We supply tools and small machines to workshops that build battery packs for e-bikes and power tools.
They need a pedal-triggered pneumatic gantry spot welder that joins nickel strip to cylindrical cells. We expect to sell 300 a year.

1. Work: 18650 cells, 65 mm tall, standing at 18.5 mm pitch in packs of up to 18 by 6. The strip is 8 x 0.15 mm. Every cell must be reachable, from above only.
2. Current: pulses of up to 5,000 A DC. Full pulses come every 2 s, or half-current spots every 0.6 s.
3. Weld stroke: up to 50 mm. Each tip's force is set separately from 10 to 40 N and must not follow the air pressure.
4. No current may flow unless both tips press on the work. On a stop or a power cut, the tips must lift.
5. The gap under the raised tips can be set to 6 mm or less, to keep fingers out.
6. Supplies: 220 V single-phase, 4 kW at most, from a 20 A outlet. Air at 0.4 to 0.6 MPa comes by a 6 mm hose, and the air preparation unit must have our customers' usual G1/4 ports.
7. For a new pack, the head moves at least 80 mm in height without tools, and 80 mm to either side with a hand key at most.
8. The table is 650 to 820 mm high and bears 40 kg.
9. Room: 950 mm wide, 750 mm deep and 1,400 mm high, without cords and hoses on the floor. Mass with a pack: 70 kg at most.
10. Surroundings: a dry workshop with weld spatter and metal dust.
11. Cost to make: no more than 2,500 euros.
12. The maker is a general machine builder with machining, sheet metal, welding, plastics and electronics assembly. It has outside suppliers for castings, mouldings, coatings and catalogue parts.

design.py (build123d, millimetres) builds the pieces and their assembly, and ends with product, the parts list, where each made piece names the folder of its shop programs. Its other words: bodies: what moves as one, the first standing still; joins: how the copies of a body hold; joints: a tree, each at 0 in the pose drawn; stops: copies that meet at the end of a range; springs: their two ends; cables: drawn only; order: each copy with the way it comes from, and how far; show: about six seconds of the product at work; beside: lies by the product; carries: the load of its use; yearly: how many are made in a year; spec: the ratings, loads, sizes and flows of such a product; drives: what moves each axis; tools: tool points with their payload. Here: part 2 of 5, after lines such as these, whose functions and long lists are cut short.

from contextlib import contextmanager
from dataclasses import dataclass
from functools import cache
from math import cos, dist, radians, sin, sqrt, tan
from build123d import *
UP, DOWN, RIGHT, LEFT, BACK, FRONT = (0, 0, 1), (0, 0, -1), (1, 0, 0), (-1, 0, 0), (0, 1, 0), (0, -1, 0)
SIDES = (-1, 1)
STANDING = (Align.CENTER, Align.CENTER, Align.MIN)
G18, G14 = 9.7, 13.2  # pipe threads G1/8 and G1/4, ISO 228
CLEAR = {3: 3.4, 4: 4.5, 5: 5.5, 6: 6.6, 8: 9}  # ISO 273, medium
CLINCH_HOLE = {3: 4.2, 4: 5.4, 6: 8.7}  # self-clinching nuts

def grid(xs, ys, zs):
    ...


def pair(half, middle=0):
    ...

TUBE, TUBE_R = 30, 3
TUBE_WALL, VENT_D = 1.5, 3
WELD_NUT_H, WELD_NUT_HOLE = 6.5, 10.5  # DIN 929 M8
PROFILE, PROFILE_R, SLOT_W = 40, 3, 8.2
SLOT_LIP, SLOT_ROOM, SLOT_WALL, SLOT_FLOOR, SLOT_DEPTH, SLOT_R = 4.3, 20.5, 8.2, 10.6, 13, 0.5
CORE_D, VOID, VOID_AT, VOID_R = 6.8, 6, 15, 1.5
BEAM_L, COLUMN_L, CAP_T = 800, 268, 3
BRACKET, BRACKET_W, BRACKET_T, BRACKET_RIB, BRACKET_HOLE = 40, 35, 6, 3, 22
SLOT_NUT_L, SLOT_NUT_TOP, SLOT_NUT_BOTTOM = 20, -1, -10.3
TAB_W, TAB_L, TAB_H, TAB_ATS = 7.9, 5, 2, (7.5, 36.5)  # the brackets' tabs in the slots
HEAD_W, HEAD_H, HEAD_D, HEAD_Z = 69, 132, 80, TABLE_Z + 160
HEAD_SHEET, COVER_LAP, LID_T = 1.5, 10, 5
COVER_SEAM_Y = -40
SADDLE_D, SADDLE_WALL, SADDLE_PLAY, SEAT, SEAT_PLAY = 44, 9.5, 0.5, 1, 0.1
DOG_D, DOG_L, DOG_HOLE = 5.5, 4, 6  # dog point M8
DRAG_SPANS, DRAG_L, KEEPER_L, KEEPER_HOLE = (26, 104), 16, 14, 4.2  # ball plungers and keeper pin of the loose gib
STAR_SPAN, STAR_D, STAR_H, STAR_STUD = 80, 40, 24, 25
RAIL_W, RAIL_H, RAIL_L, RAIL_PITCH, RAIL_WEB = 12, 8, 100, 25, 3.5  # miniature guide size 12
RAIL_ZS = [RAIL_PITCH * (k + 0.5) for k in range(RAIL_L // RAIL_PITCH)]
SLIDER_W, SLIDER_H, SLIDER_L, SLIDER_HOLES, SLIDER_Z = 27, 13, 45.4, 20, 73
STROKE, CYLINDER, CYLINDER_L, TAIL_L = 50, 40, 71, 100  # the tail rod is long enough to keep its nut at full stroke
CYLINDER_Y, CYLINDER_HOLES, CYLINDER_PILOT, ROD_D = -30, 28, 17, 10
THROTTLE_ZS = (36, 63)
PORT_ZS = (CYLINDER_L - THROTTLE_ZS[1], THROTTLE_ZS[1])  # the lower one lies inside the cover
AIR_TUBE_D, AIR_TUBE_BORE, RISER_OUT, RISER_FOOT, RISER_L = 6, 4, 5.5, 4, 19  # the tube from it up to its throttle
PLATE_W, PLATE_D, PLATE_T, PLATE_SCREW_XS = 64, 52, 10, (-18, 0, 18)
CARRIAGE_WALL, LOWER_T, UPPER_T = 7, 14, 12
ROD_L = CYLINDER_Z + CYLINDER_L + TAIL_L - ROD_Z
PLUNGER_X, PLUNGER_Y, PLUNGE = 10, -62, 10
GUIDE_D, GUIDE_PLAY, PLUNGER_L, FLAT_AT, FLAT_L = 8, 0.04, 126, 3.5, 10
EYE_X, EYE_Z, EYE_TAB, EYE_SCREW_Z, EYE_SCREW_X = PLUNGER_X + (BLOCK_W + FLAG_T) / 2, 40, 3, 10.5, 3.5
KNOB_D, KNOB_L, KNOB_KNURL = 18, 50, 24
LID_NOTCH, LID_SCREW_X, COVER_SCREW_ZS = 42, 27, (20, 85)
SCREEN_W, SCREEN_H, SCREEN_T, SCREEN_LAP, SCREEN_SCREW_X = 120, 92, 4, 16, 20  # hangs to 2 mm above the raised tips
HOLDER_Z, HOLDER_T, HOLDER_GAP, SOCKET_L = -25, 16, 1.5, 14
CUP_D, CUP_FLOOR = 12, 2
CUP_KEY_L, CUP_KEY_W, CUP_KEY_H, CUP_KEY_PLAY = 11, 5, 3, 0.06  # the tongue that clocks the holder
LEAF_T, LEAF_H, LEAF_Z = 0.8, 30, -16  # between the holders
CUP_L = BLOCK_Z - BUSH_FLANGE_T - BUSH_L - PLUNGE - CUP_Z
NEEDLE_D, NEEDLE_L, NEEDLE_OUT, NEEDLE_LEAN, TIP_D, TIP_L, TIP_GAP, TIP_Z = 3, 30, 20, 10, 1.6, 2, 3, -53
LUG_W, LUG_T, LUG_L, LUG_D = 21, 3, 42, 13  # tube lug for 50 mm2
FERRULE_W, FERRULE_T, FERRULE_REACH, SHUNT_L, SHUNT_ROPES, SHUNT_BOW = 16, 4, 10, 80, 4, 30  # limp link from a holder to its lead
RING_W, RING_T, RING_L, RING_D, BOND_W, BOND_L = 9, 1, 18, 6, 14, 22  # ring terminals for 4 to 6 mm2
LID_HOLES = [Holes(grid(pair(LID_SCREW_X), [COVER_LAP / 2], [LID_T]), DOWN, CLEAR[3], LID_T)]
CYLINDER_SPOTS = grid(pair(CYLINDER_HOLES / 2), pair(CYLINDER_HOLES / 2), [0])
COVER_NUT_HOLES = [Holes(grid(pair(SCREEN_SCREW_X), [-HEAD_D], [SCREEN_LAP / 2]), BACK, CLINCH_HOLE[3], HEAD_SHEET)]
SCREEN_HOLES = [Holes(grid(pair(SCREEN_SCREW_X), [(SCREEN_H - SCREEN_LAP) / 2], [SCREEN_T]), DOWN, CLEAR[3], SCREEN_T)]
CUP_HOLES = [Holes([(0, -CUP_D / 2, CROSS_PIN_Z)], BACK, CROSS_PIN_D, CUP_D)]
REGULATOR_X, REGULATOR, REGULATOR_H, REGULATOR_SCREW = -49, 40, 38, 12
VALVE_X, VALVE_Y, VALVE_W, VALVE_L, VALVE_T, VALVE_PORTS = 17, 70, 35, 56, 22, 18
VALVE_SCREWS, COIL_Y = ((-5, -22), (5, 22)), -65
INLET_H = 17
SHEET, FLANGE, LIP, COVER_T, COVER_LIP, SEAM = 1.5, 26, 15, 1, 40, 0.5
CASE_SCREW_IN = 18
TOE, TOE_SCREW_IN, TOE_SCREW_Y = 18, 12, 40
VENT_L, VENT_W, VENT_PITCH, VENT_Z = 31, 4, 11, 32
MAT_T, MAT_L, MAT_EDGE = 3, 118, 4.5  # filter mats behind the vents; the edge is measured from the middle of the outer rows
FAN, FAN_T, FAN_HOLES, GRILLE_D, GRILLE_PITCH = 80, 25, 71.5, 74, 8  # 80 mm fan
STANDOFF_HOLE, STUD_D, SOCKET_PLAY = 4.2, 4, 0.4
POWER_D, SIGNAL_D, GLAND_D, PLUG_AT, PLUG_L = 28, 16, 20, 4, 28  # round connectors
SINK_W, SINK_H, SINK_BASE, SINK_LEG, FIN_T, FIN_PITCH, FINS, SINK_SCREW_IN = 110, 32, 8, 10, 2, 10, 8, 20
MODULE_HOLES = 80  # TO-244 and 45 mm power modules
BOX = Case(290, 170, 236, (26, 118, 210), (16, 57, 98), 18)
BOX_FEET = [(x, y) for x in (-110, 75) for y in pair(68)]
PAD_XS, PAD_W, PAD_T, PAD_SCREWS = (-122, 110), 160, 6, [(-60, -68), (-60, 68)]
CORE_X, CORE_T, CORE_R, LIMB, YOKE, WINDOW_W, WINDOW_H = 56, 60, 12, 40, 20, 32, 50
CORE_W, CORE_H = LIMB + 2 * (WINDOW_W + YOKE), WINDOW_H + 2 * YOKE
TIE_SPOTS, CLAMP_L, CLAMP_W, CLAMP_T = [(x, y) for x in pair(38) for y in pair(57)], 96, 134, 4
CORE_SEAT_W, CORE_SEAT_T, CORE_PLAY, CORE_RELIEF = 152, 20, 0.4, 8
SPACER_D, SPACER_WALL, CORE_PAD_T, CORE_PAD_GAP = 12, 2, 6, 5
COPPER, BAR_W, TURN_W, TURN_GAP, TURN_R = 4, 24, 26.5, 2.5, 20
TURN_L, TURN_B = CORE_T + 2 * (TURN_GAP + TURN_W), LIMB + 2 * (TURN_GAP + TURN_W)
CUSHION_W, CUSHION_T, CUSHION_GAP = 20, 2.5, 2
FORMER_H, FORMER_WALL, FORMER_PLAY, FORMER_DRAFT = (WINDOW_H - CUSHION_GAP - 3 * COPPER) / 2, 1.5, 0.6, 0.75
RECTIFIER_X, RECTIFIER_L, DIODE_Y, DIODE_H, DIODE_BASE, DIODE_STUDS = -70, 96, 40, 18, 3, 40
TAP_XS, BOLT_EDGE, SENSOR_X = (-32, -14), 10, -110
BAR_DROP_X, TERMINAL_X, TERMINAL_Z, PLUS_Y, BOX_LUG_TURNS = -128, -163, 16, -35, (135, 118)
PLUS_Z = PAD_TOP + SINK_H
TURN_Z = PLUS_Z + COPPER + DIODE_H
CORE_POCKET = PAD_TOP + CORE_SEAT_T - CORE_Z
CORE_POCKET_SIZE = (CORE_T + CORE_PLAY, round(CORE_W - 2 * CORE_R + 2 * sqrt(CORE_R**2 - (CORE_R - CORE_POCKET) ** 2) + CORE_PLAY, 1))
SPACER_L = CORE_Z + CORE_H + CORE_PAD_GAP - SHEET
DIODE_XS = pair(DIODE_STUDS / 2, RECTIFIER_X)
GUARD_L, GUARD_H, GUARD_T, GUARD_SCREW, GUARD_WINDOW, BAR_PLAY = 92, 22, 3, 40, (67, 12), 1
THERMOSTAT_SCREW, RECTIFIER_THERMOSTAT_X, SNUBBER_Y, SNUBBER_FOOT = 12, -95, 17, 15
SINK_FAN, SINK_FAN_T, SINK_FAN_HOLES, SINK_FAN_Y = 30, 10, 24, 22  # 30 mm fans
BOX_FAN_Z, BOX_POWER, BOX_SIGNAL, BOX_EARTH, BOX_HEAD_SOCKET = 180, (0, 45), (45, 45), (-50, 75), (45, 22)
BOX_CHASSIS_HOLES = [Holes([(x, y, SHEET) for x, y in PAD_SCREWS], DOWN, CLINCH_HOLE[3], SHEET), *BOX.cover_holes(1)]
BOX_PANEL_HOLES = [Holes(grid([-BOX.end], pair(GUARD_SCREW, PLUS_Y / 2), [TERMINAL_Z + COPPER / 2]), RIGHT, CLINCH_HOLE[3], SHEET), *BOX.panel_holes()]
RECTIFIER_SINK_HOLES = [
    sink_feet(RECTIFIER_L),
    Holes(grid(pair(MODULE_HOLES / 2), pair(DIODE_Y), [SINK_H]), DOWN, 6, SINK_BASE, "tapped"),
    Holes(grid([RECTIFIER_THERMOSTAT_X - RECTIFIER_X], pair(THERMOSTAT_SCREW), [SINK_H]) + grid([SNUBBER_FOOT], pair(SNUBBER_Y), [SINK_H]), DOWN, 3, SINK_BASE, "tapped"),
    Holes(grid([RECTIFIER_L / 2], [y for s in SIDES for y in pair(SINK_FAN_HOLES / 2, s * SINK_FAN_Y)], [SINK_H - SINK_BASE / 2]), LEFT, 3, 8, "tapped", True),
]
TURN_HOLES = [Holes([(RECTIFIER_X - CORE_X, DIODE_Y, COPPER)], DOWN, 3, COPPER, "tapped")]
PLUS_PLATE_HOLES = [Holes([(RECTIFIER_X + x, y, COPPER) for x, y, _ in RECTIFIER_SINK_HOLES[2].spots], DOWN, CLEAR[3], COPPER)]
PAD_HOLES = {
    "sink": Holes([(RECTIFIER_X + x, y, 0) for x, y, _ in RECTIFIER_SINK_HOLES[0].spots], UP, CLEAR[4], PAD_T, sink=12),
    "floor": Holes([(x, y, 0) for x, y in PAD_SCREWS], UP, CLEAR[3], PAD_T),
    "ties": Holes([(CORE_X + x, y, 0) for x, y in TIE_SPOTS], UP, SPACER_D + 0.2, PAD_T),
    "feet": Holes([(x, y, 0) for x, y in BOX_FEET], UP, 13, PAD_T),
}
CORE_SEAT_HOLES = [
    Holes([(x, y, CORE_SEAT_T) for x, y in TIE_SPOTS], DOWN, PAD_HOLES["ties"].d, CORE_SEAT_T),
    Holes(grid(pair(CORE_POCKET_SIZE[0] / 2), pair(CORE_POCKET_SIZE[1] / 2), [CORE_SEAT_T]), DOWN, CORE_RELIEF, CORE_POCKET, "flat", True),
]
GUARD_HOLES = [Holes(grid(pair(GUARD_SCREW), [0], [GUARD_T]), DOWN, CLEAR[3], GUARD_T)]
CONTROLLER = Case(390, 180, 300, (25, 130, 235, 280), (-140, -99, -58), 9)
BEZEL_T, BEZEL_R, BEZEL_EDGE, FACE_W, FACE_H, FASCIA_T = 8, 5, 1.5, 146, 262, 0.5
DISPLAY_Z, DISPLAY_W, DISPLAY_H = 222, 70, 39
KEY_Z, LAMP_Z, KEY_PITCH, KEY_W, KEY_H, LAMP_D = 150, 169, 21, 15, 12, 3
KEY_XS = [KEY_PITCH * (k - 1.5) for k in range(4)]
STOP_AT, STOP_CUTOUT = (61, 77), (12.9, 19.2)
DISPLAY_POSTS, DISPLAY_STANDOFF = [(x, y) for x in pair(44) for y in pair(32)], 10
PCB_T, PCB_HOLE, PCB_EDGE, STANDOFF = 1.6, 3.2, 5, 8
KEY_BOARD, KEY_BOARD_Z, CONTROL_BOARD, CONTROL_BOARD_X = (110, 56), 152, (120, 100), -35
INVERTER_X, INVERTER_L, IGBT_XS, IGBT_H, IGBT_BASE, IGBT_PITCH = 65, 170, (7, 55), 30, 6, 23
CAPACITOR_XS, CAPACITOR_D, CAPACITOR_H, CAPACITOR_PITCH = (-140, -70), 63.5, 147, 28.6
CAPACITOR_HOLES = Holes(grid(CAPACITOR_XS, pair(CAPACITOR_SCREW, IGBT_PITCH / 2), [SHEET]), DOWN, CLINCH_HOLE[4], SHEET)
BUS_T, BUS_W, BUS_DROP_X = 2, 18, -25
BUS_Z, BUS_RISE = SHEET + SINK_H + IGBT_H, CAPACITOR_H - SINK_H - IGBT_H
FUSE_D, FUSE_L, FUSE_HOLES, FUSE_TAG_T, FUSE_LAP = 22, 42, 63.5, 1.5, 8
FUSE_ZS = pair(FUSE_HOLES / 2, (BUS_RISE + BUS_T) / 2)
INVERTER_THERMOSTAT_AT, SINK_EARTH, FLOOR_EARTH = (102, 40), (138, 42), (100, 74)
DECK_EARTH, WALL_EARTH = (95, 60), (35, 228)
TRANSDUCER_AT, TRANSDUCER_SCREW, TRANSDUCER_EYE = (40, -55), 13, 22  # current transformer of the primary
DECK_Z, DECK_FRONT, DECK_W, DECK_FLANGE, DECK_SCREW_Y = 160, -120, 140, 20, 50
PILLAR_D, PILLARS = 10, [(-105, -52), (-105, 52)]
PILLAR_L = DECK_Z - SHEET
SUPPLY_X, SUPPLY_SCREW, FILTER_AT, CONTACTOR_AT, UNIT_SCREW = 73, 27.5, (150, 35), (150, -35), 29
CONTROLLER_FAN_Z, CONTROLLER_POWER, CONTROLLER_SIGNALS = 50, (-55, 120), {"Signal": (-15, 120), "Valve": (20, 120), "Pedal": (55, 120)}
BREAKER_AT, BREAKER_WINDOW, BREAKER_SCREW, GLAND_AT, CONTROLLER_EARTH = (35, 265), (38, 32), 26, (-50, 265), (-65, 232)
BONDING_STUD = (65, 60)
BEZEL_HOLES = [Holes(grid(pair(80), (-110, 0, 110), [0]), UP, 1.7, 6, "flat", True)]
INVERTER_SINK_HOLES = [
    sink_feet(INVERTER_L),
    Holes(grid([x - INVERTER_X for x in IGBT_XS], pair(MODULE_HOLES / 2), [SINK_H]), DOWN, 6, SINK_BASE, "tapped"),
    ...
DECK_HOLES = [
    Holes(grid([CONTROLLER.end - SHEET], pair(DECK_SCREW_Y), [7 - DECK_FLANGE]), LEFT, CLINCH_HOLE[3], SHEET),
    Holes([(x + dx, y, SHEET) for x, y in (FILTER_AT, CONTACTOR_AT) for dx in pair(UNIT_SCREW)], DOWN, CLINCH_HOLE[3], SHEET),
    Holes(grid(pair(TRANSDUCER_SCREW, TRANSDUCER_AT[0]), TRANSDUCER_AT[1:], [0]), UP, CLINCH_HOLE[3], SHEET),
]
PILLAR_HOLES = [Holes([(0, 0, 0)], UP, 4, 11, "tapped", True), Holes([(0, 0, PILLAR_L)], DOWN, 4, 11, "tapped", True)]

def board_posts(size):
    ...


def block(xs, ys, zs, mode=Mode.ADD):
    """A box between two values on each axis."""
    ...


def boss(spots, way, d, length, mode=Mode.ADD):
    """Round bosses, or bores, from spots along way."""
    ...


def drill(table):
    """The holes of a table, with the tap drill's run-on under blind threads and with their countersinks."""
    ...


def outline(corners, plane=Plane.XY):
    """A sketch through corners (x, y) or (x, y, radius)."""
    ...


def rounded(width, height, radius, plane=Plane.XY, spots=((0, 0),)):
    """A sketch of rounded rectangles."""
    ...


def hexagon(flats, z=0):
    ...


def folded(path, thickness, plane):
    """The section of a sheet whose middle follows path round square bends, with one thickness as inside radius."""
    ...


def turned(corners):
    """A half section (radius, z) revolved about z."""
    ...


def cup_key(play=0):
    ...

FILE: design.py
def make_insulator():
    with BuildPart() as cup:
        Cylinder((CUP_D - GUIDE_PLAY) / 2, CUP_L, align=STANDING)
        chamfer(cup.edges().sort_by(Axis.Z)[-1], 0.3)
        boss([(0, 0, CUP_L)], DOWN, GUIDE_D, CUP_L - CUP_FLOOR, Mode.SUBTRACT)
        extrude(cup_key(CUP_KEY_PLAY), -CUP_KEY_H)
        drill(CUP_HOLES)
    return cup.part


def make_holder_leaf():
    """Glued to the right holder, it keeps the poles and their spatter apart."""
    with BuildPart() as leaf:
        extrude(rounded(HOLDER_T, LEAF_H, 1), LEAF_T)
    return leaf.part


def make_electrode():
    """Its face is cut at the needle's lean. It is stood flat on a plate while its screw is locked, and is redressed in place."""
    # Drawn and aged CuCr1Zr rod, RWMA class 2
    with BuildPart() as needle:
        turned([(0, -TIP_L), (TIP_D - NEEDLE_D / 2, -TIP_L), (NEEDLE_D / 2, TIP_L), (NEEDLE_D / 2, NEEDLE_L), (0, NEEDLE_L)])
        split(bisect_by=Plane.XY.rotated((0, -NEEDLE_LEAN, 0)))
    return needle.part


def make_head_cover():
    """A U this deep closes on the brake's punch, so the rest of its right side is welded on."""
    x, y = (HEAD_W - HEAD_SHEET) / 2, HEAD_SHEET / 2 - HEAD_D
    with BuildPart() as cover:
        extrude(folded([(-x, COVER_LAP), (-x, y), (x, y), (x, COVER_SEAM_Y)], HEAD_SHEET, Plane.XY), HEAD_H)
        boss(grid([-HEAD_W / 2], [COVER_LAP / 2], COVER_SCREW_ZS), RIGHT, CLEAR[3], HEAD_SHEET, Mode.SUBTRACT)
        drill(COVER_NUT_HOLES)
    return cover.part


def make_spatter_screen():
    """Clear, and hung in front of the tips."""
    with BuildPart() as screen:
        extrude(rounded(SCREEN_W, SCREEN_H, 5), SCREEN_T)
        drill(SCREEN_HOLES)
    return screen.part


def make_head_side():
    with BuildPart() as side:
        extrude(outline([(COVER_SEAM_Y, 0), (COVER_LAP, 0), (COVER_LAP, HEAD_H), (COVER_SEAM_Y, HEAD_H)]), HEAD_SHEET)
        boss(grid([COVER_LAP / 2], COVER_SCREW_ZS, [0]), UP, CLEAR[3], HEAD_SHEET, Mode.SUBTRACT)
    return side.part


def make_head_lid():
    """The cylinder, its lower air tube and the force knobs pass through its notch."""
    x, front, back, notch, end = PLATE_W / 2 + SEAM, HEAD_SHEET + SEAM - HEAD_D, SADDLE_WALL, LID_NOTCH / 2, PLUNGER_Y - KNOB_D / 2 - 1
    riser, (near, far) = -CYLINDER / 2 - RISER_OUT - AIR_TUBE_D / 2 - SEAM, pair(AIR_TUBE_D / 2 + 1, CYLINDER_Y)
    bay = [(-notch, near, 1), (riser, near, 2), (riser, far, 2), (-notch, far, 1)]
    with BuildPart() as lid:
        extrude(outline([(-x, front, 2), (x, front, 2), (x, back, 1), (notch, back, 1), (notch, end, 10), (-notch, end, 10), *bay, (-notch, back, 1), (-x, back, 1)]), LID_T)
        drill(LID_HOLES)
    return lid.part


# ================================================================ cases
def end_wall(case, end, low):
    """An upright wall with a flange on each side for the covers."""
    x, y, tip = end * (case.end - SHEET / 2), case.inner - SHEET / 2, end * (case.end - FLANGE)
    extrude(folded([(tip, -y), (x, -y), (x, y), (tip, y)], SHEET, Plane.XY.offset(low)), case.height - 2 * COVER_T - low)


def fan_spots(z):
    return [(y, z + dz) for y in pair(FAN_HOLES / 2) for dz in pair(FAN_HOLES / 2)]


def wall_holes(case, end, spots, d):
    boss([(end * case.end, y, z) for y, z in spots], (-end, 0, 0), d, SHEET, Mode.SUBTRACT)


def floor_holes(spots, d):
    boss([(*spot[:2], 0) for spot in spots], UP, d, SHEET, Mode.SUBTRACT)


def chassis(case, fan_z):
    """Floor with two lips, and the rear wall with its fan grille."""
    middle, lip = SHEET / 2, case.inner - SHEET / 2
    with BuildPart() as tray:
        extrude(folded([(-case.end, middle), (case.end - middle, middle), (case.end - middle, case.height - 2 * COVER_T)], SHEET, Plane.XZ), case.inner - 3 * SHEET, both=True)
        extrude(folded([(-lip, LIP), (-lip, middle), (lip, middle), (lip, LIP)], SHEET, Plane.YZ), case.end - FLANGE - 2, both=True)
        end_wall(case, 1, 4 * SHEET)
        with BuildSketch(Plane.YZ.offset(case.end)):
            for row in range(-4, 5):
                with Locations((0, fan_z + row * GRILLE_PITCH)):
                    SlotOverall(round(sqrt(GRILLE_D**2 - (2 * row * GRILLE_PITCH) ** 2)), VENT_W)
        extrude(amount=-SHEET, mode=Mode.SUBTRACT)
        wall_holes(case, 1, fan_spots(fan_z), CLEAR[5])
        floor_holes(case.panel_holes()[0].spots, CLEAR[3])
    return tray.part


def panel(case):
    """The front wall, with a toe that is screwed to the floor."""
    x, z = SHEET / 2 - case.end, 1.5 * SHEET
    with BuildPart() as wall:
        extrude(folded([(TOE - case.end, z), (x, z), (x, case.height - 2 * COVER_T)], SHEET, Plane.XZ), case.inner - 3 * SHEET, both=True)
        end_wall(case, -1, 4 * SHEET)
    return wall.part


def side_openings(case):
    """Vents and screw holes, alike on both sides."""
    with BuildSketch(Plane.XZ) as sketch:
        with Locations(*[(x, VENT_Z + row * VENT_PITCH) for x in case.vent_xs for row in range(case.vent_rows)]):
            SlotOverall(VENT_L, VENT_W)
        with Locations(*[(x, z) for x in pair(case.end - CASE_SCREW_IN) for z in case.levels]):
            Circle(CLEAR[3] / 2)
    return sketch.sketch


def cover(case):
    """One side and the top, with a lip down the other side."""
    y, z = case.inner + COVER_T / 2, case.height - COVER_T / 2
    with BuildPart() as hood:
        extrude(folded([(-y, 0), (-y, z), (y, z), (y, case.height - COVER_LIP)], COVER_T, Plane.YZ), case.end, both=True)
        extrude(side_openings(case), case.width, dir=FRONT, mode=Mode.SUBTRACT)
        boss(grid(pair(case.end - CASE_SCREW_IN), [case.inner], case.levels[-1:]), BACK, CLEAR[3], COVER_T, Mode.SUBTRACT)
    return hood.part


def side_sheet(case):
    top = case.height - COVER_LIP - SEAM
    with BuildPart() as sheet:
        block(pair(case.end), (0, COVER_T), (0, top))
        extrude([face for face in side_openings(case).faces() if face.center().Z < top - VENT_W], COVER_T, dir=BACK, mode=Mode.SUBTRACT)
    return sheet.part


@cache
def sink_section():
    """A base on two legs, with the fins hanging in the tunnel between them."""
    outer, inner, root = SINK_W / 2, SINK_W / 2 - SINK_LEG, SINK_H - SINK_BASE
    fins = [(FIN_PITCH * (k - (FINS - 1) / 2) + s * FIN_T / 2, z, 0.8) for k in range(FINS) for s, z in ((-1, root), (-1, 2), (1, 2), (1, root))]
    left = [(-outer, SINK_H, 0.5), (-outer, 0, 0.5), (-inner, 0, 0.5), (-inner, root, 0.8)]
    return outline([*left, *fins, *[(-y, z, r) for y, z, r in left[::-1]]], Plane.YZ)


def heat_sink(length, holes):
    with BuildPart() as sink:
        extrude(sink_section(), length / 2, both=True)
        drill(holes)
    return sink.part


# ================================================================ transformer box
def make_box_chassis():
    with BuildPart() as tray:
        add(chassis(BOX, BOX_FAN_Z))
        floor_holes(BOX_FEET + PAD_HOLES["ties"].spots, CLINCH_HOLE[6])
        wall_holes(BOX, 1, [BOX_POWER], POWER_D + SOCKET_PLAY)
        wall_holes(BOX, 1, [BOX_SIGNAL], SIGNAL_D + SOCKET_PLAY)
        wall_holes(BOX, 1, [BOX_EARTH], STUD_D)
        drill(BOX_CHASSIS_HOLES)
    return tray.part


def make_box_panel():
    with BuildPart() as wall:
        add(panel(BOX))
        extrude(rounded(*GUARD_WINDOW, 2, Plane.YZ.offset(-BOX.end), [(PLUS_Y / 2, TERMINAL_Z + COPPER / 2)]), SHEET, mode=Mode.SUBTRACT)
        wall_holes(BOX, -1, [BOX_HEAD_SOCKET], SIGNAL_D + SOCKET_PLAY)
        with BuildSketch(Plane.YZ.offset(-BOX.end)):  # air for the rectifier
            with Locations(*[(y, VENT_Z + row * VENT_PITCH) for y in (-41, 0, 41) for row in range(1, 5)]):
                SlotOverall(VENT_L, VENT_W)
        extrude(amount=SHEET, mode=Mode.SUBTRACT)
        drill(BOX_PANEL_HOLES)
    return wall.part


def make_box_cover():
    return cover(BOX)


def make_box_side():
    return side_sheet(BOX)


def make_insulating_pad():
    """Keeps the live heat sink off the floor; the screws under it lie sunk."""
    with BuildPart() as pad:
        extrude(rounded(PAD_XS[1] - PAD_XS[0], PAD_W, 5, spots=[(sum(PAD_XS) / 2, 0)]), PAD_T)
        drill(PAD_HOLES.values())
    return pad.part


def make_rectifier_sink():
    return heat_sink(RECTIFIER_L, RECTIFIER_SINK_HOLES)


def make_coil_former():
    """A cheek with half of the tube; two of them, tube to tube, carry one winding."""
    length, width = CORE_T + FORMER_PLAY, LIMB + FORMER_PLAY
    with BuildPart() as former:
        extrude(rounded(TURN_L, TURN_B, TURN_R), FORMER_WALL)
        tube = rounded(length + 2 * FORMER_WALL, width + 2 * FORMER_WALL, FORMER_WALL, Plane.XY.offset(FORMER_WALL))
        extrude(tube, FORMER_H / 2 - FORMER_WALL, taper=FORMER_DRAFT)
        fillet(former.faces().filter_by(Plane.XY).sort_by(Axis.Z)[1].inner_wires()[0].edges(), FORMER_WALL / 3)
        extrude(rounded(length, width, FORMER_PLAY), FORMER_H / 2, taper=-FORMER_DRAFT, mode=Mode.SUBTRACT)
    return former.part


def make_coil_cushion():
    """EPDM, squeezed by a fifth under the yoke: it holds the coils down and takes up their tolerances, so that the core closes."""
    with BuildPart() as cushion:
        extrude(rounded(CORE_T, CUSHION_W, 2), CUSHION_T)
    return cushion.part


def make_secondary_turn():
    """One turn round the limb, from the centre tap's tail to the diode's. The second lies upside down."""
    inner, outer, tap, diode = LIMB / 2 + TURN_GAP, TURN_B / 2, TAP_XS[0] - BOLT_EDGE - CORE_X, DIODE_XS[0] - BOLT_EDGE - CORE_X
    window, end, bar = CORE_T / 2 + TURN_GAP, TURN_L / 2, BAR_W / 2
    with BuildPart() as turn:
        extrude(outline([(tap, bar, 2), (tap, -bar, 2), (-end, -bar, 2), (-end, -outer, TURN_R), (end, -outer, TURN_R), (end, outer, TURN_R), (diode, outer, 2),
                         (diode, inner, 2), (window, inner, 1), (window, -inner, 1), (-window, -inner, 1), (-window, bar, 2)]), COPPER)
        boss([(x - CORE_X, 0, 0) for x in TAP_XS] + [(x - CORE_X, DIODE_Y, 0) for x in DIODE_XS], UP, CLEAR[6], COPPER, Mode.SUBTRACT)
        drill(TURN_HOLES)
    return turn.part


def make_turn_separator():
    with BuildPart() as separator:
        with BuildSketch():
            RectangleRounded(TURN_L, TURN_B, TURN_R)
            RectangleRounded(CORE_T + 2 * TURN_GAP, LIMB + 2 * TURN_GAP, 2.2, mode=Mode.SUBTRACT)
        extrude(amount=COPPER)
    return separator.part


def make_limb_sleeve():
    """Lies round the limb from one former to the other; it insulates and centres both turns and their separator."""
    with BuildPart() as sleeve:
        with BuildSketch():
            RectangleRounded(CORE_T + 2 * TURN_GAP - FORMER_PLAY, LIMB + 2 * TURN_GAP - FORMER_PLAY, 2.2)
            RectangleRounded(CORE_T + FORMER_PLAY, LIMB + FORMER_PLAY, FORMER_PLAY, mode=Mode.SUBTRACT)
        extrude(amount=3 * COPPER - SEAT_PLAY)
    return sleeve.part


def make_core_seat():
    """Its pocket locates the core, and the tie spacers locate it on the pad."""
    with BuildPart() as base:
        extrude(rounded(CLAMP_L, CORE_SEAT_W, 5), CORE_SEAT_T)
        block(pair(CORE_POCKET_SIZE[0] / 2), pair(CORE_POCKET_SIZE[1] / 2), (CORE_SEAT_T - CORE_POCKET, CORE_SEAT_T), Mode.SUBTRACT)
        drill(CORE_SEAT_HOLES)
    return base.part


def make_tie_spacer():
    """Takes a tie's preload straight from the clamp to the floor."""
    return make_ring(SPACER_D - 2 * SPACER_WALL, SPACER_D, SPACER_L)


def make_core_pad():
    """EPDM of 50 Shore A, squeezed by a sixth: two of them close the core with 3 kN, which bends the clamp with under 100 MPa."""
    with BuildPart() as pad:
        extrude(rounded(CORE_T, CUSHION_W, 2), CORE_PAD_T)
    return pad.part


def make_diode_packer():
    """Two of them lift the second diode's anode to the upper turn."""
    with BuildPart() as packer:
        extrude(rounded(DIODE_STUDS + 2 * BOLT_EDGE, 2 * BOLT_EDGE, 2), COPPER)
        boss(grid(pair(DIODE_STUDS / 2), [0], [0]), UP, CLEAR[6], COPPER, Mode.SUBTRACT)
    return packer.part


def output_bar(start, height):
    """A bar that steps down from height and leaves the box, with a hole for an M8 lug."""
    high, low = COPPER / 2, COPPER / 2 + TERMINAL_Z - height
    with BuildPart() as bar:
        extrude(folded([(start, high), (BAR_DROP_X, high), (BAR_DROP_X, low), (TERMINAL_X - BAR_W / 2, low)], COPPER, Plane.XZ), BAR_W / 2, both=True)
        boss([(TERMINAL_X, 0, TERMINAL_Z - height)], UP, CLEAR[8], COPPER, Mode.SUBTRACT)
    return bar.part


def make_minus_bar():
    with BuildPart() as bar:
        add(output_bar(TAP_XS[1] + BOLT_EDGE, TURN_Z + COPPER))
        boss(grid(TAP_XS, [0], [0]), UP, CLEAR[6], COPPER, Mode.SUBTRACT)
    return bar.part


def make_plus_plate():
    with BuildPart() as plate:
        extrude(rounded(RECTIFIER_L, SINK_W, 2, spots=[(RECTIFIER_X, 0)]), COPPER)
        with Locations((0, PLUS_Y)):
            add(output_bar(RECTIFIER_X, PLUS_Z))
        boss(grid(pair(MODULE_HOLES / 2, RECTIFIER_X), pair(DIODE_Y), [0]), UP, CLEAR[6], COPPER, Mode.SUBTRACT)
        drill(PLUS_PLATE_HOLES)
    return plate.part


def make_core_clamp():
    with BuildPart() as plate:
        extrude(rounded(CLAMP_L, CLAMP_W, 5), CLAMP_T)
        boss([(x, y, 0) for x, y in TIE_SPOTS], UP, CLEAR[6], CLAMP_T, Mode.SUBTRACT)
    return plate.part


def make_terminal_guard():
    """Holds both output bars clear of the panel."""
    with BuildPart() as guard:
        with BuildSketch():
            RectangleRounded(GUARD_L, GUARD_H, 3)
            with GridLocations(abs(PLUS_Y), 0, 2, 1):
                SlotCenterToCenter(BAR_W, COPPER + BAR_PLAY, mode=Mode.SUBTRACT)
        extrude(amount=GUARD_T)
        drill(GUARD_HOLES)
    return guard.part


# ================================================================ controller
FACE = Plane(origin=(-CONTROLLER.end, 0, 0), x_dir=FRONT, z_dir=LEFT)


def face_openings(plane):
    with BuildSketch(plane) as sketch:
        with Locations((0, DISPLAY_Z)):
            RectangleRounded(DISPLAY_W, DISPLAY_H, 1)
        with Locations(*[(x, KEY_Z) for x in KEY_XS]):
            RectangleRounded(KEY_W + 1, KEY_H + 1, 2)
        with Locations(*[(x, LAMP_Z) for x in KEY_XS]):
            Circle(CLEAR[LAMP_D] / 2)
        with Locations(STOP_AT):
            Rectangle(*STOP_CUTOUT)
    return sketch.sketch


def make_controller_chassis():
    with BuildPart() as tray:
        add(chassis(CONTROLLER, CONTROLLER_FAN_Z))
        floor_holes([(INVERTER_X + x, y) for x, y, _ in INVERTER_SINK_HOLES[0].spots] + PILLARS, CLEAR[4])
        wall_holes(CONTROLLER, 1, [CONTROLLER_POWER], POWER_D + SOCKET_PLAY)
        wall_holes(CONTROLLER, 1, [GLAND_AT], GLAND_D + SOCKET_PLAY)
        wall_holes(CONTROLLER, 1, CONTROLLER_SIGNALS.values(), SIGNAL_D + SOCKET_PLAY)
        wall_holes(CONTROLLER, 1, [CONTROLLER_EARTH, WALL_EARTH, BONDING_STUD], STUD_D)
        floor_holes([FLOOR_EARTH], STUD_D)
        wall_holes(CONTROLLER, 1, [(y, DECK_Z + z) for _, y, z in DECK_HOLES[0].spots] + [(y, BREAKER_AT[1]) for y in pair(BREAKER_SCREW, BREAKER_AT[0])], CLEAR[3])
        extrude(rounded(*BREAKER_WINDOW, 1, Plane.YZ.offset(CONTROLLER.end), [BREAKER_AT]), -SHEET, mode=Mode.SUBTRACT)
        drill([CAPACITOR_HOLES, *CONTROLLER.cover_holes(1)])
    return tray.part


def make_controller_panel():
    with BuildPart() as wall:
        add(panel(CONTROLLER))
        extrude(face_openings(FACE), -SHEET, mode=Mode.SUBTRACT)
        wall_holes(CONTROLLER, -1, [(y, DISPLAY_Z + z) for y, z in DISPLAY_POSTS] + [(y, KEY_BOARD_Z + z) for y, z in board_posts(KEY_BOARD)], STANDOFF_HOLE)
        wall_holes(CONTROLLER, -1, [(y, CONTROLLER.height / 2 + z) for y, z, _ in BEZEL_HOLES[0].spots], CLEAR[3])
        drill(CONTROLLER.panel_holes())
    return wall.part


def make_controller_cover():
    return cover(CONTROLLER)


def make_controller_side():
    return side_sheet(CONTROLLER)


def make_bezel():
    with BuildPart() as bezel:
        with BuildSketch():
            RectangleRounded(CONTROLLER.width, CONTROLLER.height, BEZEL_R)
            RectangleRounded(FACE_W, FACE_H, BEZEL_R, mode=Mode.SUBTRACT)
        extrude(amount=BEZEL_T)
        chamfer(bezel.edges().group_by(Axis.Z)[-1], BEZEL_EDGE)
        drill(BEZEL_HOLES)
    return bezel.part


def make_fascia():
    with BuildPart() as fascia:
        extrude(rounded(FACE_W - 2 * SEAM, FACE_H - 2 * SEAM, BEZEL_R, spots=[(0, CONTROLLER.height / 2)]), FASCIA_T)
        extrude(face_openings(Plane.XY), FASCIA_T, mode=Mode.SUBTRACT)
    return fascia.part


def make_inverter_sink():
    return heat_sink(INVERTER_L, INVERTER_SINK_HOLES)


def bus_bar(path, terminals, bolts):
    """A bar of the DC link; slots take up the different pitches of capacitors and half bridges."""
    with BuildPart() as bar:
        extrude(folded(path, BUS_T, Plane.XZ), BUS_W / 2, both=True)
        with BuildSketch():
            with Locations(*[(x, 0) for x in terminals]):
                SlotCenterToCenter((CAPACITOR_PITCH - IGBT_PITCH) / 2, CLEAR[5], rotation=90)
        extrude(amount=CAPACITOR_H, mode=Mode.SUBTRACT)
        boss(grid([BUS_DROP_X - BUS_T / 2], [0], bolts), RIGHT, CLEAR[5], BUS_T, Mode.SUBTRACT)
    return bar.part


BUS_LOW = [(IGBT_XS[1] + BOLT_EDGE, BUS_T / 2), (BUS_DROP_X, BUS_T / 2)]
BUS_HIGH = [(BUS_DROP_X, BUS_RISE + BUS_T / 2), (CAPACITOR_XS[0] - BOLT_EDGE, BUS_RISE + BUS_T / 2)]


def make_link_bar():
    """The minus pole, from both capacitors down to both half bridges."""
    return bus_bar(BUS_LOW + BUS_HIGH, IGBT_XS + CAPACITOR_XS, FUSE_ZS[1:])


def make_capacitor_bar():
    """The plus pole, from both capacitors to the fuse."""
    return bus_bar([(BUS_DROP_X, FUSE_ZS[1] - FUSE_LAP), *BUS_HIGH], CAPACITOR_XS, FUSE_ZS[1:])


def make_bridge_bar():
    """The plus pole, from the fuse to both half bridges."""
    return bus_bar([*BUS_LOW, (BUS_DROP_X, FUSE_ZS[0] + FUSE_LAP)], IGBT_XS, FUSE_ZS[:1])


def make_deck():
    rear = CONTROLLER.end - 1.5 * SHEET
    with BuildPart() as deck:
        extrude(folded([(DECK_FRONT, SHEET / 2), (rear, SHEET / 2), (rear, -DECK_FLANGE)], SHEET, Plane.XZ), DECK_W / 2, both=True)
        floor_holes(PILLARS, CLEAR[4])
        floor_holes([DECK_EARTH], STUD_D)
        floor_holes([(SUPPLY_X, y) for y in pair(SUPPLY_SCREW)], CLEAR[3])
        floor_holes([(CONTROL_BOARD_X + x, y) for x, y in board_posts(CONTROL_BOARD)], STANDOFF_HOLE)
        drill(DECK_HOLES)
    return deck.part


def make_deck_pillar():
    with BuildPart() as pillar:
        Cylinder(PILLAR_D / 2, PILLAR_L, align=STANDING)
        drill(PILLAR_HOLES)
    return pillar.part


def circuit_board(size):
    with BuildPart() as board:
        Box(*size, PCB_T, align=STANDING)
        with Locations(*board_posts(size)):
            Hole(PCB_HOLE / 2)
    return board.part


def make_control_board():
    return circuit_board(CONTROL_BOARD)


def make_key_board():
    return circuit_board(KEY_BOARD)


# ================================================================ bought parts
CAP_HEAD = {3: 5.5, 4: 7, 5: 8.5, 6: 10, 8: 13}
KEY_SIZE = {3: 2.5, 4: 3, 5: 4, 6: 5, 8: 6}
PAN_HEAD = {2.2: (4.2, 1.8), 3: (5.6, 2.4), 4: (8, 3.1), 5: (9.5, 3.7)}
FLATS = {4: 7, 5: 8, 6: 10, 8: 13, 16: 19, 20: 24, 28: 32}


def shank(d, length):
    return [(0, -length), (0.4 * d, -length), (d / 2, 0.1 * d - length)]


def make_cap_screw(d, length):
    r = CAP_HEAD[d] / 2
    with BuildPart() as screw:
        turned([*shank(d, length), (d / 2, 0), (r, 0), (r, 0.9 * d), (0.9 * r, d), (0, d)])
        extrude(hexagon(KEY_SIZE[d], d), -0.55 * d, mode=Mode.SUBTRACT)
    return screw.part


def make_button_screw(d, length):
    with BuildPart() as screw:
        turned([*shank(d, length), (d / 2, 0), (0.95 * d, 0), (0.95 * d, 0.1 * d), (0.75 * d, 0.4 * d, 0.4 * d), (0.4 * d, 0.55 * d), (0, 0.55 * d)])
        extrude(hexagon(0.62 * d, 0.55 * d), -0.35 * d, mode=Mode.SUBTRACT)
    return screw.part


def make_sunk_screw(d, length):
    with BuildPart() as screw:
        turned([*shank(d, length), (d / 2, -0.62 * d), (1.12 * d, 0), (0, 0)])
        extrude(hexagon(0.62 * d), -0.44 * d, mode=Mode.SUBTRACT)
    return screw.part


def make_pan_screw(d, length, pointed=False):
    across, high = PAN_HEAD[d]
    tip = [(0, -length), (0.1 * d, -length), (d / 2, 0.8 * d - length)] if pointed else shank(d, length)
    with BuildPart() as screw:
        turned([*tip, (d / 2, 0), (across / 2, 0), (across / 2, high, high / 2), (0, high)])
        for a, b in ((0.45, 0.1), (0.1, 0.45)):
            block(pair(a * d), pair(b * d), (0.4 * high, high), Mode.SUBTRACT)
    return screw.part


def make_set_screw(d, length):
    with BuildPart() as screw:
        turned([*shank(d, length), (d / 2, 0), (0, 0)])
        extrude(hexagon(d / 2), -0.45 * d, mode=Mode.SUBTRACT)
    return screw.part


def make_hex_bolt(d, length):
    with BuildPart() as bolt:
        turned([*shank(d, length), (d / 2, 0), (0, 0)])
        extrude(hexagon(FLATS[d]), {6: 4, 8: 5.3}[d])
    return bolt.part


def make_nut(d, height):
    with BuildPart() as nut:
        extrude(hexagon(FLATS[d]), height)
        Hole(d / 2)
    return nut.part


def make_ring(bore, outside, height):
    with BuildPart() as ring:
        Cylinder(outside / 2, height, align=STANDING)
        Hole(bore / 2)
    return ring.part


def make_round(corners):
    with BuildPart() as part:
        turned(corners)
    return part.part


def make_pin(d, length):
    return make_round([(0, 0), (d / 2, 0), (d / 2, length - 0.4), (d / 2 - 0.4, length), (0, length)])


def make_clinch_nut(d, across, height):
    bore, neck = d / 2, CLINCH_HOLE[d] / 2
    return make_round([(bore, -0.9), (neck, -0.9), (neck, 0), (across / 2, 0), (across / 2, height), (bore, height)])


def make_lock_nut():
    with BuildPart() as nut:
        extrude(hexagon(FLATS[8]), 6.8)
        turned([(0, 6.8), (6.1, 6.8), (5.2, 9.2), (0, 9.2)])
        Hole(4)
    return nut.part


def make_weld_nut():
    with BuildPart() as nut:
        extrude(hexagon(14), WELD_NUT_H)
        boss([(0, 0, 0)], DOWN, WELD_NUT_HOLE - 0.1, 0.9)
        Hole(4)
    return nut.part


def make_flanged_screw(d, length):
    with BuildPart() as screw:
        add(make_button_screw(d, length))
        turned([(d / 2, 0), (1.13 * d, 0), (1.13 * d, 0.2 * d), (d / 2, 0.2 * d)])
    return screw.part


def make_tube_plug():
    inside = TUBE - 2 * TUBE_WALL + 0.08
    with BuildPart() as plug:
        extrude(rounded(TUBE, TUBE, TUBE_R), 2)
        extrude(rounded(inside, inside, TUBE_R), -12)
    return plug.part


def make_shoulder_screw():
    with BuildPart() as screw:
        turned([*shank(6, UPPER_T + 11), (3, -UPPER_T), (4, -UPPER_T), (4, 0), (6.5, 0), (6.5, 5.5, 0.5), (0, 5.5)])
        extrude(hexagon(4, 5.5), -3, mode=Mode.SUBTRACT)
    return screw.part


def make_levelling_foot():
    with BuildPart() as foot:
        turned([(0, 0), (22, 0), (22, 4, 1), (8, 12), (4, 12), (4, 55), (0, 55)])
        extrude(hexagon(FLATS[8], 12), 5)
    return foot.part


def make_bracket(on_table=False):
    """Tabs key it into the slots; on the table, the level leg's is snapped off."""
    web, edge = BRACKET_T, BRACKET
    with BuildPart() as bracket:
        extrude(outline([(0, 0), (edge, 0), (edge, web), (web, edge), (0, edge)], Plane.XZ), BRACKET_W / 2, both=True)
        block((web, edge), pair(BRACKET_W / 2 - BRACKET_RIB), (web, edge), Mode.SUBTRACT)
        boss([(BRACKET_HOLE, 0, 0)], UP, CLEAR[8], web, Mode.SUBTRACT)
        boss([(0, 0, BRACKET_HOLE)], RIGHT, CLEAR[8], web, Mode.SUBTRACT)
        for at in TAB_ATS:
            block((-TAB_H, 0), pair(TAB_W / 2), pair(TAB_L / 2, at))
        if not on_table:
            block(pair(TAB_L / 2, TAB_ATS[0]), pair(TAB_W / 2), (-TAB_H, 0))
    return bracket.part


def make_slot_nut(d):
    """Its sprung ball bears on the slot's floor, so that it stays where it is put."""
    half = [(3.9, SLOT_NUT_TOP), (3.9, -SLOT_LIP), (9.5, -SLOT_LIP), (9.5, -7.5), (6.7, SLOT_NUT_BOTTOM)]
    with BuildPart() as nut:
        extrude(outline(half + [(-y, z) for y, z in half[::-1]], Plane.YZ), SLOT_NUT_L / 2, both=True)
        Hole(d / 2)
        with Locations((7, 0, 2.5 - SLOT_DEPTH)):
            Sphere(2.5)
    return nut.part


def make_end_cap():
    with BuildPart() as cap:
        extrude(rounded(PROFILE, PROFILE, PROFILE_R), CAP_T)
        fillet(cap.edges().group_by(Axis.Z)[-1], 1)
        boss([(0, 0, 0)], DOWN, CORE_D + 0.05, 10)
    return cap.part

def make_star_knob():
    top = STAR_STUD + STAR_H
    with BuildPart() as knob:
        turned([(0, 0), (DOG_D / 2, 0), (DOG_D / 2, DOG_L), (4, DOG_L), (4, STAR_STUD), (8, STAR_STUD), (9, top - 15), (STAR_D / 2, top - 10), (STAR_D / 2, top, 3), (0, top)])
        with BuildSketch():
            with PolarLocations(STAR_D / 2 + 2, 7):
                Circle(6)
        extrude(amount=top, mode=Mode.SUBTRACT)
    return knob.part


def make_ball_plunger():
    """As set: the ball is pushed in until it stands SADDLE_PLAY proud."""
    with BuildPart() as plunger:
        turned([(0, SADDLE_PLAY), (3.2, SADDLE_PLAY), (4, SADDLE_PLAY + 0.8), (4, SADDLE_PLAY + DRAG_L), (0, SADDLE_PLAY + DRAG_L)])
        with Locations((0, 0, 2.25)):
            Sphere(2.25)
        extrude(hexagon(4, SADDLE_PLAY + DRAG_L), -3, mode=Mode.SUBTRACT)
    return plunger.part


def make_thumb_screw():
    with BuildPart() as screw:
        turned([*shank(3, 8), (1.5, 0), (4, 0), (4, 7), (7.5, 9), (7.5, 21, 2), (0, 21)])
        with BuildSketch():
            with PolarLocations(8, 12):
                Circle(1)
        extrude(amount=21, mode=Mode.SUBTRACT)
    return screw.part


def make_guide_rail():
    with BuildPart() as rail:
        block(pair(RAIL_W / 2), (-RAIL_H, 0), (0, RAIL_L))
        boss(grid(pair(RAIL_W / 2), [-5.5], [0]), UP, 2.4, RAIL_L, Mode.SUBTRACT)
        boss(grid([0], [0], RAIL_ZS), FRONT, 3.5, RAIL_H, Mode.SUBTRACT)
        boss(grid([0], [-RAIL_WEB], RAIL_ZS), FRONT, 6, RAIL_H, Mode.SUBTRACT)
    return rail.part


def make_guide_slider():
    with BuildPart() as slider:
        block(pair(SLIDER_W / 2), (-SLIDER_H, -3), pair(16.2))
        block(pair(SLIDER_W / 2 - 0.5), (0.5 - SLIDER_H, -3), pair(SLIDER_L / 2))  # end caps and wipers
        block(pair(RAIL_W / 2 + 0.03), (-RAIL_H - 0.3, 0), pair(SLIDER_L), Mode.SUBTRACT)
        boss(grid(pair(RAIL_W / 2), [-5.5], [-SLIDER_L / 2]), UP, 2.36, SLIDER_L)  # rows of balls
        boss(grid(pair(SLIDER_HOLES / 2), [-SLIDER_H], pair(SLIDER_HOLES / 2)), BACK, 3, 3.5, Mode.SUBTRACT)
    return slider.part


def make_cylinder():
    with BuildPart() as body:
        extrude(rounded(CYLINDER, CYLINDER, 5), CYLINDER_L)
        boss([(0, 0, 0)], DOWN, CYLINDER_PILOT - 0.05, 2)
        boss(grid(pair(6), pair(CYLINDER / 2 - 1.5), [0]), UP, 4.2, CYLINDER_L, Mode.SUBTRACT)  # sensor grooves
        Hole(ROD_D / 2 + 0.03)
        boss(CYLINDER_SPOTS, UP, 5, 14, Mode.SUBTRACT)
        boss([(x, y, CYLINDER_L) for x, y, _ in CYLINDER_SPOTS], DOWN, 5, 14, Mode.SUBTRACT)
        boss(grid([-CYLINDER / 2], [0], PORT_ZS), RIGHT, 5, 6, Mode.SUBTRACT)
    return body.part


def make_piston_rod():
    with BuildPart() as rod:
        Cylinder(ROD_D / 2, ROD_L, align=STANDING)
        chamfer(rod.edges().sort_by(Axis.Z)[-1], 0.8)
        boss([(0, 0, 0)], UP, 6, 12, Mode.SUBTRACT)
    return rod.part


def make_throttle():
    with BuildPart() as throttle:
        turned([(0, -4), (2.5, -4), (2.5, 0), (5.5, 0), (5.5, 14), (2, 14), (2, 16), (4, 16), (4, 20), (0, 20)])
        boss([(0, 0, 8)], RIGHT, 10.4, 20)
        boss([(20, 0, 8)], LEFT, 6.1, 10, Mode.SUBTRACT)
    return throttle.part


def make_barb_elbow():
    with BuildPart() as elbow:
        turned([(0, -4), (2.5, -4), (2.5, 0), (0, 0)])
        extrude(rounded(2 * RISER_FOOT, 2 * RISER_FOOT, 1), 10)
        boss([(0, 0, RISER_OUT)], RIGHT, AIR_TUBE_BORE, RISER_FOOT + 7)
    return elbow.part


def make_line_throttle():
    """Its sockets point along x and along -y."""
    end = PORT_ZS[0] + RISER_FOOT + RISER_L - THROTTLE_ZS[0]
    with BuildPart() as throttle:
        turned([(0, 0.3), (5.5, 0.3), (5.5, 14), (2, 14), (2, 16), (4, 16), (4, 20), (0, 20)])
        boss([(0, 0, RISER_OUT)], FRONT, 10, 20)
        boss([(0, -20, RISER_OUT)], BACK, 6.1, 10, Mode.SUBTRACT)
        boss([(0, 0, RISER_OUT)], RIGHT, 9.6, 13)
        boss([(-end, 0, RISER_OUT)], RIGHT, AIR_TUBE_D, RISER_L, Mode.SUBTRACT)
    return throttle.part


def make_optical_switch():
    with BuildPart() as switch:
        block(pair(7), (-12, 0), (0, 6))
        block(pair(2.5), (-12, -4), (0, 6), Mode.SUBTRACT)
        block(pair(7), (-EYE_TAB, 0), (6, 14))
        boss(grid(pair(EYE_SCREW_X), [0], [EYE_SCREW_Z]), FRONT, 3.2, EYE_TAB, Mode.SUBTRACT)
    return switch.part


def make_lug(d, width=LUG_W, thickness=LUG_T, length=LUG_L, barrel=LUG_D):
    """A ring lug for a screw of size d; its barrel points along x."""
    with BuildPart() as lug:
        with BuildSketch():
            with Locations((width / 4, 0)):
                SlotOverall(1.5 * width, width)
        extrude(amount=thickness)
        boss([(0.8 * width, 0, barrel / 2 + 0.1)], RIGHT, barrel, length - 0.8 * width)
        boss([(length, 0, barrel / 2 + 0.1)], LEFT, 0.8 * barrel, length - width - 1, Mode.SUBTRACT)
        boss([(0, 0, 0)], UP, d + 0.4, thickness, Mode.SUBTRACT)
    return lug.part


def make_shunt_ferrule():
    """The pressed end of a shunt; the ropes leave along x."""
    with BuildPart() as ferrule:
        extrude(rounded(FERRULE_W / 2 + FERRULE_REACH, FERRULE_W, 1, spots=[((FERRULE_REACH - FERRULE_W / 2) / 2, 0)]), FERRULE_T)
        Hole(CLEAR[6] / 2)
    return ferrule.part


def make_regulator():
    with BuildPart() as body:
        extrude(rounded(REGULATOR, REGULATOR, 4), REGULATOR_H / 2, both=True)
        turned([(0, -26), (18, -26), (18, 0), (15, 24), (11, 24), (11, 28), (13, 28), (12, 52, 2), (0, 52)])  # bowl ring, bonnet and knob
        with BuildSketch(Plane.XY.offset(32)):
            with PolarLocations(13.5, 12):
                Circle(1.8)
        extrude(amount=20, mode=Mode.SUBTRACT)
        for s in SIDES:
            boss([(s * REGULATOR / 2, 0, 0)], (-s, 0, 0), G14, 10, Mode.SUBTRACT)
        boss(grid(pair(REGULATOR_SCREW), [REGULATOR / 2], [0]), FRONT, 5, 9, Mode.SUBTRACT)
        boss([(0, -REGULATOR / 2, 0)], BACK, G18, 8, Mode.SUBTRACT)
    return body.part


def make_filter_bowl():
    return make_round([(0, -90), (3, -90), (3, -80), (6, -80), (6, -72), (15, -66, 6), (16, -26), (0, -26)])


def make_gauge():
    with BuildPart() as gauge:
        turned([(0, -7), (G18 / 2, -7), (G18 / 2, 0), (7, 0), (7, 3), (19, 3, 2), (19, 22), (16.5, 22), (16.5, 18), (1.5, 18), (1.5, 21), (0, 21)])
        extrude(outline([(-1, -1), (1, 1), (-9, 10), (-10, 9)], Plane.XY.offset(20)), 0.5)  # pointer
    return gauge.part


def make_gauge_dial():
    with BuildPart() as dial:
        turned([(1.5, 18), (16.5, 18), (16.5, 19), (1.5, 19)])
        with BuildSketch(Plane.XY.offset(19)):
            with PolarLocations(13.5, 11, -45, 270, endpoint=True):
                Rectangle(3, 0.6)
        extrude(amount=-0.3, mode=Mode.SUBTRACT)
    return dial.part


def make_valve():
    with BuildPart() as valve:
        extrude(rounded(VALVE_W, VALVE_L, 1.5), VALVE_T)
        boss(grid([-VALVE_W / 2], pair(VALVE_PORTS / 2), [VALVE_T / 2]), RIGHT, G14, 9, Mode.SUBTRACT)
        boss([(VALVE_W / 2, 0, VALVE_T / 2)], LEFT, G14, 9, Mode.SUBTRACT)
        boss(grid([VALVE_W / 2], pair(VALVE_PORTS), [VALVE_T / 2]), LEFT, G18, 8, Mode.SUBTRACT)
        boss([(x, y, 0) for x, y in VALVE_SCREWS], UP, 3.3, VALVE_T, Mode.SUBTRACT)
    return valve.part


def make_valve_coil():
    with BuildPart() as coil:
        block(pair(VALVE_W / 2 - 1), (COIL_Y + 15, -VALVE_L / 2), (0.5, VALVE_T - 0.5))  # pilot stage
        extrude(rounded(29, 30, 2, spots=[(0, COIL_Y)]), VALVE_T + 4)
        boss([(0, COIL_Y - 15, VALVE_T / 2)], FRONT, 15, 7)
        extrude(rounded(28, 22, 3, Plane.XY.offset(VALVE_T + 4), [(0, COIL_Y)]), 26)  # plug, DIN 43650 B
        boss([(-14, COIL_Y, 40)], LEFT, 15, 16)
    return coil.part


def make_straight_fitting():
    with BuildPart() as fitting:
        turned([(0, -8), (G14 / 2, -8), (G14 / 2, 0), (6.2, 0), (6.2, 18), (5, 18), (5, 20), (7, 20), (7, 22), (3.05, 22), (3.05, 10), (0, 10)])
        extrude(hexagon(14), 8)
        boss([(0, 0, -8)], UP, 4, 20, Mode.SUBTRACT)
    return fitting.part


def make_elbow_fitting():
    with BuildPart() as fitting:
        turned([(0, -8), (G14 / 2, -8), (G14 / 2, 19, 3), (0, 19)])
        extrude(hexagon(14), 5)
        boss([(0, 0, 12)], RIGHT, 11, 20)
        boss([(20, 0, 12)], LEFT, 6.1, 10, Mode.SUBTRACT)
    return fitting.part


def make_air_inlet():
    with BuildPart() as inlet:
        turned([(0, -8), (G14 / 2, -8), (G14 / 2, 0), (9, 0), (9, 3), (13, 3, 1), (13, INLET_H), (4, INLET_H), (4, INLET_H + 3), (0, INLET_H + 3)])
        boss([(0, 0, 10)], RIGHT, 11, 20)
        boss([(20, 0, 10)], LEFT, 6.1, 10, Mode.SUBTRACT)
    return inlet.part


def make_air_knob():
    """A quarter turn shuts the hose off and vents the machine."""
    with BuildPart() as knob:
        Cylinder(12.5, 4, align=STANDING)
        extrude(rounded(24, 7, 2), 10)
        boss([(0, 0, 0)], UP, 8.1, 3, Mode.SUBTRACT)
    return knob.part


def make_silencer():
    with BuildPart() as silencer:
        turned([(0, -6), (G18 / 2, -6), (G18 / 2, 0), (5.5, 4), (4, 17, 1), (0, 17)])
        extrude(hexagon(12), 4)
    return silencer.part


def make_fan():
    with BuildPart() as fan:
        with BuildSketch():
            RectangleRounded(FAN, FAN, 4)
            Circle(38, mode=Mode.SUBTRACT)
            Circle(16)
            with Locations(*fan_spots(0)):
                Circle(2.15, mode=Mode.SUBTRACT)
        extrude(amount=FAN_T)
        with PolarLocations(27, 4):
            Box(24, 3, 2, align=STANDING)
        with Locations((0, 0, 14)):
            with PolarLocations(25, 7):
                Box(22, 18, 1, rotation=(45, 0, 0))
    return fan.part


def make_filter_mat(rows):
    """Covers this many rows of vents from inside; its origin is at the lowest row."""
    with BuildPart() as mat:
        block(pair(MAT_L / 2), (0, MAT_T), (-MAT_EDGE, (rows - 1) * VENT_PITCH + MAT_EDGE))
    return mat.part


def make_sink_fan():
    with BuildPart() as fan:
        with BuildSketch():
            RectangleRounded(SINK_FAN, SINK_FAN, 2)
            Circle(14, mode=Mode.SUBTRACT)
            Circle(7)
            with GridLocations(SINK_FAN_HOLES, SINK_FAN_HOLES, 2, 2):
                Circle(CLEAR[3] / 2, mode=Mode.SUBTRACT)
        extrude(amount=SINK_FAN_T)
        with PolarLocations(10.5, 4):
            Box(8, 1.5, 1.5, align=STANDING)
        with Locations((0, 0, 6)):
            with PolarLocations(9.5, 7):
                Box(7, 7, 0.8, rotation=(45, 0, 0))
    return fan.part


def contacts(d, poles, low, high, pins):
    """Pins and a key between two heights, or an insert that takes them."""
    spots = [(0.22 * d * cos(radians(360 * (k + 0.5) / poles)), 0.22 * d * sin(radians(360 * (k + 0.5) / poles)), low) for k in range(poles)]
    if pins:
        boss(spots, UP, d / 10, high - low)
        block((d / 2 - 3.5, d / 2 - 2.1), pair(0.8), (low, high))
    else:
        boss([(0, 0, low)], UP, d - 4.2, high - low)
        boss(spots, UP, d / 10 + 0.1, high - low, Mode.SUBTRACT)
        block((d / 2 - 3.6, d / 2 - 2), pair(0.9), (low, high), Mode.SUBTRACT)


def make_socket(d, poles, pins=True):
    """Panel socket; z = 0 is the wall's outer face, and the flange lies inside."""
    with BuildPart() as socket:
        turned([(0, -10), (d / 2 - 2, -10), (d / 2 - 2, -SHEET - 2), (d / 2 + 2, -SHEET - 2), (d / 2 + 2, -SHEET), (d / 2, -SHEET), (d / 2, 10), (d / 2 - 1.8, 10), (d / 2 - 1.8, 2), (0, 2)])
        contacts(d, poles, 2, 9.5, pins)
    return socket.part


def make_plug(d, poles, pins=False):
    with BuildPart() as plug:
        turned([(d / 2, 0), (d / 2 + 2, 0), (d / 2 + 2, 9), (d / 2, 9), (d / 2, 20), (d / 2 - 3, PLUG_L), (0, PLUG_L), (0, 6), (d / 2, 6)])
        contacts(d, poles, 0, 6, pins)
    return plug.part


def make_mains_gland():
    with BuildPart() as gland:
        turned([(0, -9), (GLAND_D / 2, -9), (GLAND_D / 2, 0), (11.5, 5), (11.5, 24, 5), (0, 24)])
        extrude(hexagon(FLATS[GLAND_D]), 5)
        Hole(5)
    return gland.part


def make_core_half():
    with BuildPart() as core:
        extrude(outline([(-CORE_W / 2, CORE_H / 2), (-CORE_W / 2, 0, CORE_R), (CORE_W / 2, 0, CORE_R), (CORE_W / 2, CORE_H / 2)], Plane.YZ), CORE_T / 2, both=True)
        for y in pair((LIMB + WINDOW_W) / 2):
            block(pair(CORE_T), pair(WINDOW_W / 2, y), (YOKE, CORE_H), Mode.SUBTRACT)
    return core.part


def make_primary_winding():
    with BuildPart() as winding:
        with BuildSketch():
            RectangleRounded(TURN_L - 6, TURN_B - 6, TURN_R + 5)
            RectangleRounded(CORE_T + FORMER_PLAY + 2 * FORMER_WALL, LIMB + FORMER_PLAY + 2 * FORMER_WALL, FORMER_WALL, mode=Mode.SUBTRACT)
        extrude(amount=FORMER_H - 2 * FORMER_WALL)
        fillet(winding.edges().filter_by(Axis.Z, reverse=True), 1)
    return winding.part


def make_diode_module():
    with BuildPart() as module:
        extrude(rounded(92, 26, 3), DIODE_BASE)
        extrude(rounded(64, 24, 2), DIODE_H - 2)
        boss(grid(pair(DIODE_STUDS / 2), [0], [0]), UP, 18, DIODE_H)
        boss(grid(pair(DIODE_STUDS / 2), [0], [DIODE_H]), DOWN, 6, 11, Mode.SUBTRACT)
        boss(grid(pair(MODULE_HOLES / 2), [0], [0]), UP, CLEAR[6], DIODE_BASE, Mode.SUBTRACT)
    return module.part


def make_diode_snubber():
    """Its foot is one pole, a wire from its top the other."""
    with BuildPart() as snubber:
        extrude(rounded(20, 10, 1), 10)
        extrude(rounded(SNUBBER_FOOT + 4, 7, 2, spots=[(SNUBBER_FOOT / 2 + 2, 0)]), 1)
        boss([(SNUBBER_FOOT, 0, 0)], UP, CLEAR[3], 1, Mode.SUBTRACT)
    return snubber.part


def make_current_coil():
    with BuildPart() as coil:
        extrude(rounded(BAR_W + 14, COPPER + 14, 6, Plane.YZ), 4, both=True)
        Box(8, BAR_W, COPPER, mode=Mode.SUBTRACT)
    return coil.part


def make_thermostat():
    with BuildPart() as thermostat:
        with BuildSketch():
            SlotCenterToCenter(2 * THERMOSTAT_SCREW, 8, rotation=90)
        extrude(amount=1)
        Cylinder(8, 11, align=STANDING)
        for y in pair(4):
            block((0, 14), pair(2.4, y), (10, 11))
        boss(grid([0], pair(THERMOSTAT_SCREW), [0]), UP, 3.2, 1, Mode.SUBTRACT)
    return thermostat.part


def make_igbt_module():
    terminals = (-IGBT_PITCH, 0, IGBT_PITCH)
    with BuildPart() as module:
        extrude(rounded(45, 94, 3), IGBT_BASE)
        extrude(rounded(43, 66, 2), IGBT_H - 3)
        boss(grid([0], terminals, [0]), UP, 13, IGBT_H)
        block((10, 20), (30, 44), (12, 22))  # socket of the driver
        boss(grid([0], terminals, [IGBT_H]), DOWN, 5, 11, Mode.SUBTRACT)
        boss(grid([0], pair(MODULE_HOLES / 2), [0]), UP, CLEAR[6], IGBT_BASE, Mode.SUBTRACT)
    return module.part


def make_link_snubber():
    """Its two lugs go under the screws of a half bridge's DC terminals."""
    with BuildPart() as snubber:
        extrude(rounded(30, 42, 2, Plane.XY.offset(3), [(23, 0)]), 35)
        for y in pair(IGBT_PITCH / 2):
            block((-6, 12), pair(6, y), (0, RING_T))
            block((11, 12), pair(6, y), (0, 3))
        boss(grid([0], pair(IGBT_PITCH / 2), [0]), UP, CLEAR[5], RING_T, Mode.SUBTRACT)
    return snubber.part


def make_link_fuse():
    with BuildPart() as fuse:
        extrude(rounded(FUSE_HOLES + 13, 13, 2), FUSE_TAG_T)
        boss([(-FUSE_L / 2, 0, FUSE_D / 2 + 0.5)], RIGHT, FUSE_D, FUSE_L)
        boss(grid(pair(FUSE_HOLES / 2), [0], [0]), UP, CLEAR[5], FUSE_TAG_T, Mode.SUBTRACT)
    return fuse.part


def make_primary_sensor():
    with BuildPart() as sensor:
        extrude(rounded(2 * TRANSDUCER_SCREW + 8, 10, 2), 2)
        extrude(outline([(-15, 0), (15, 0), (15, TRANSDUCER_EYE + 15, 12), (-15, TRANSDUCER_EYE + 15, 12)], Plane.YZ), 7, both=True)
        boss([(-7, 0, TRANSDUCER_EYE)], RIGHT, 11, 14, Mode.SUBTRACT)
        boss(grid(pair(TRANSDUCER_SCREW), [0], [0]), UP, CLEAR[3], 2, Mode.SUBTRACT)
    return sensor.part
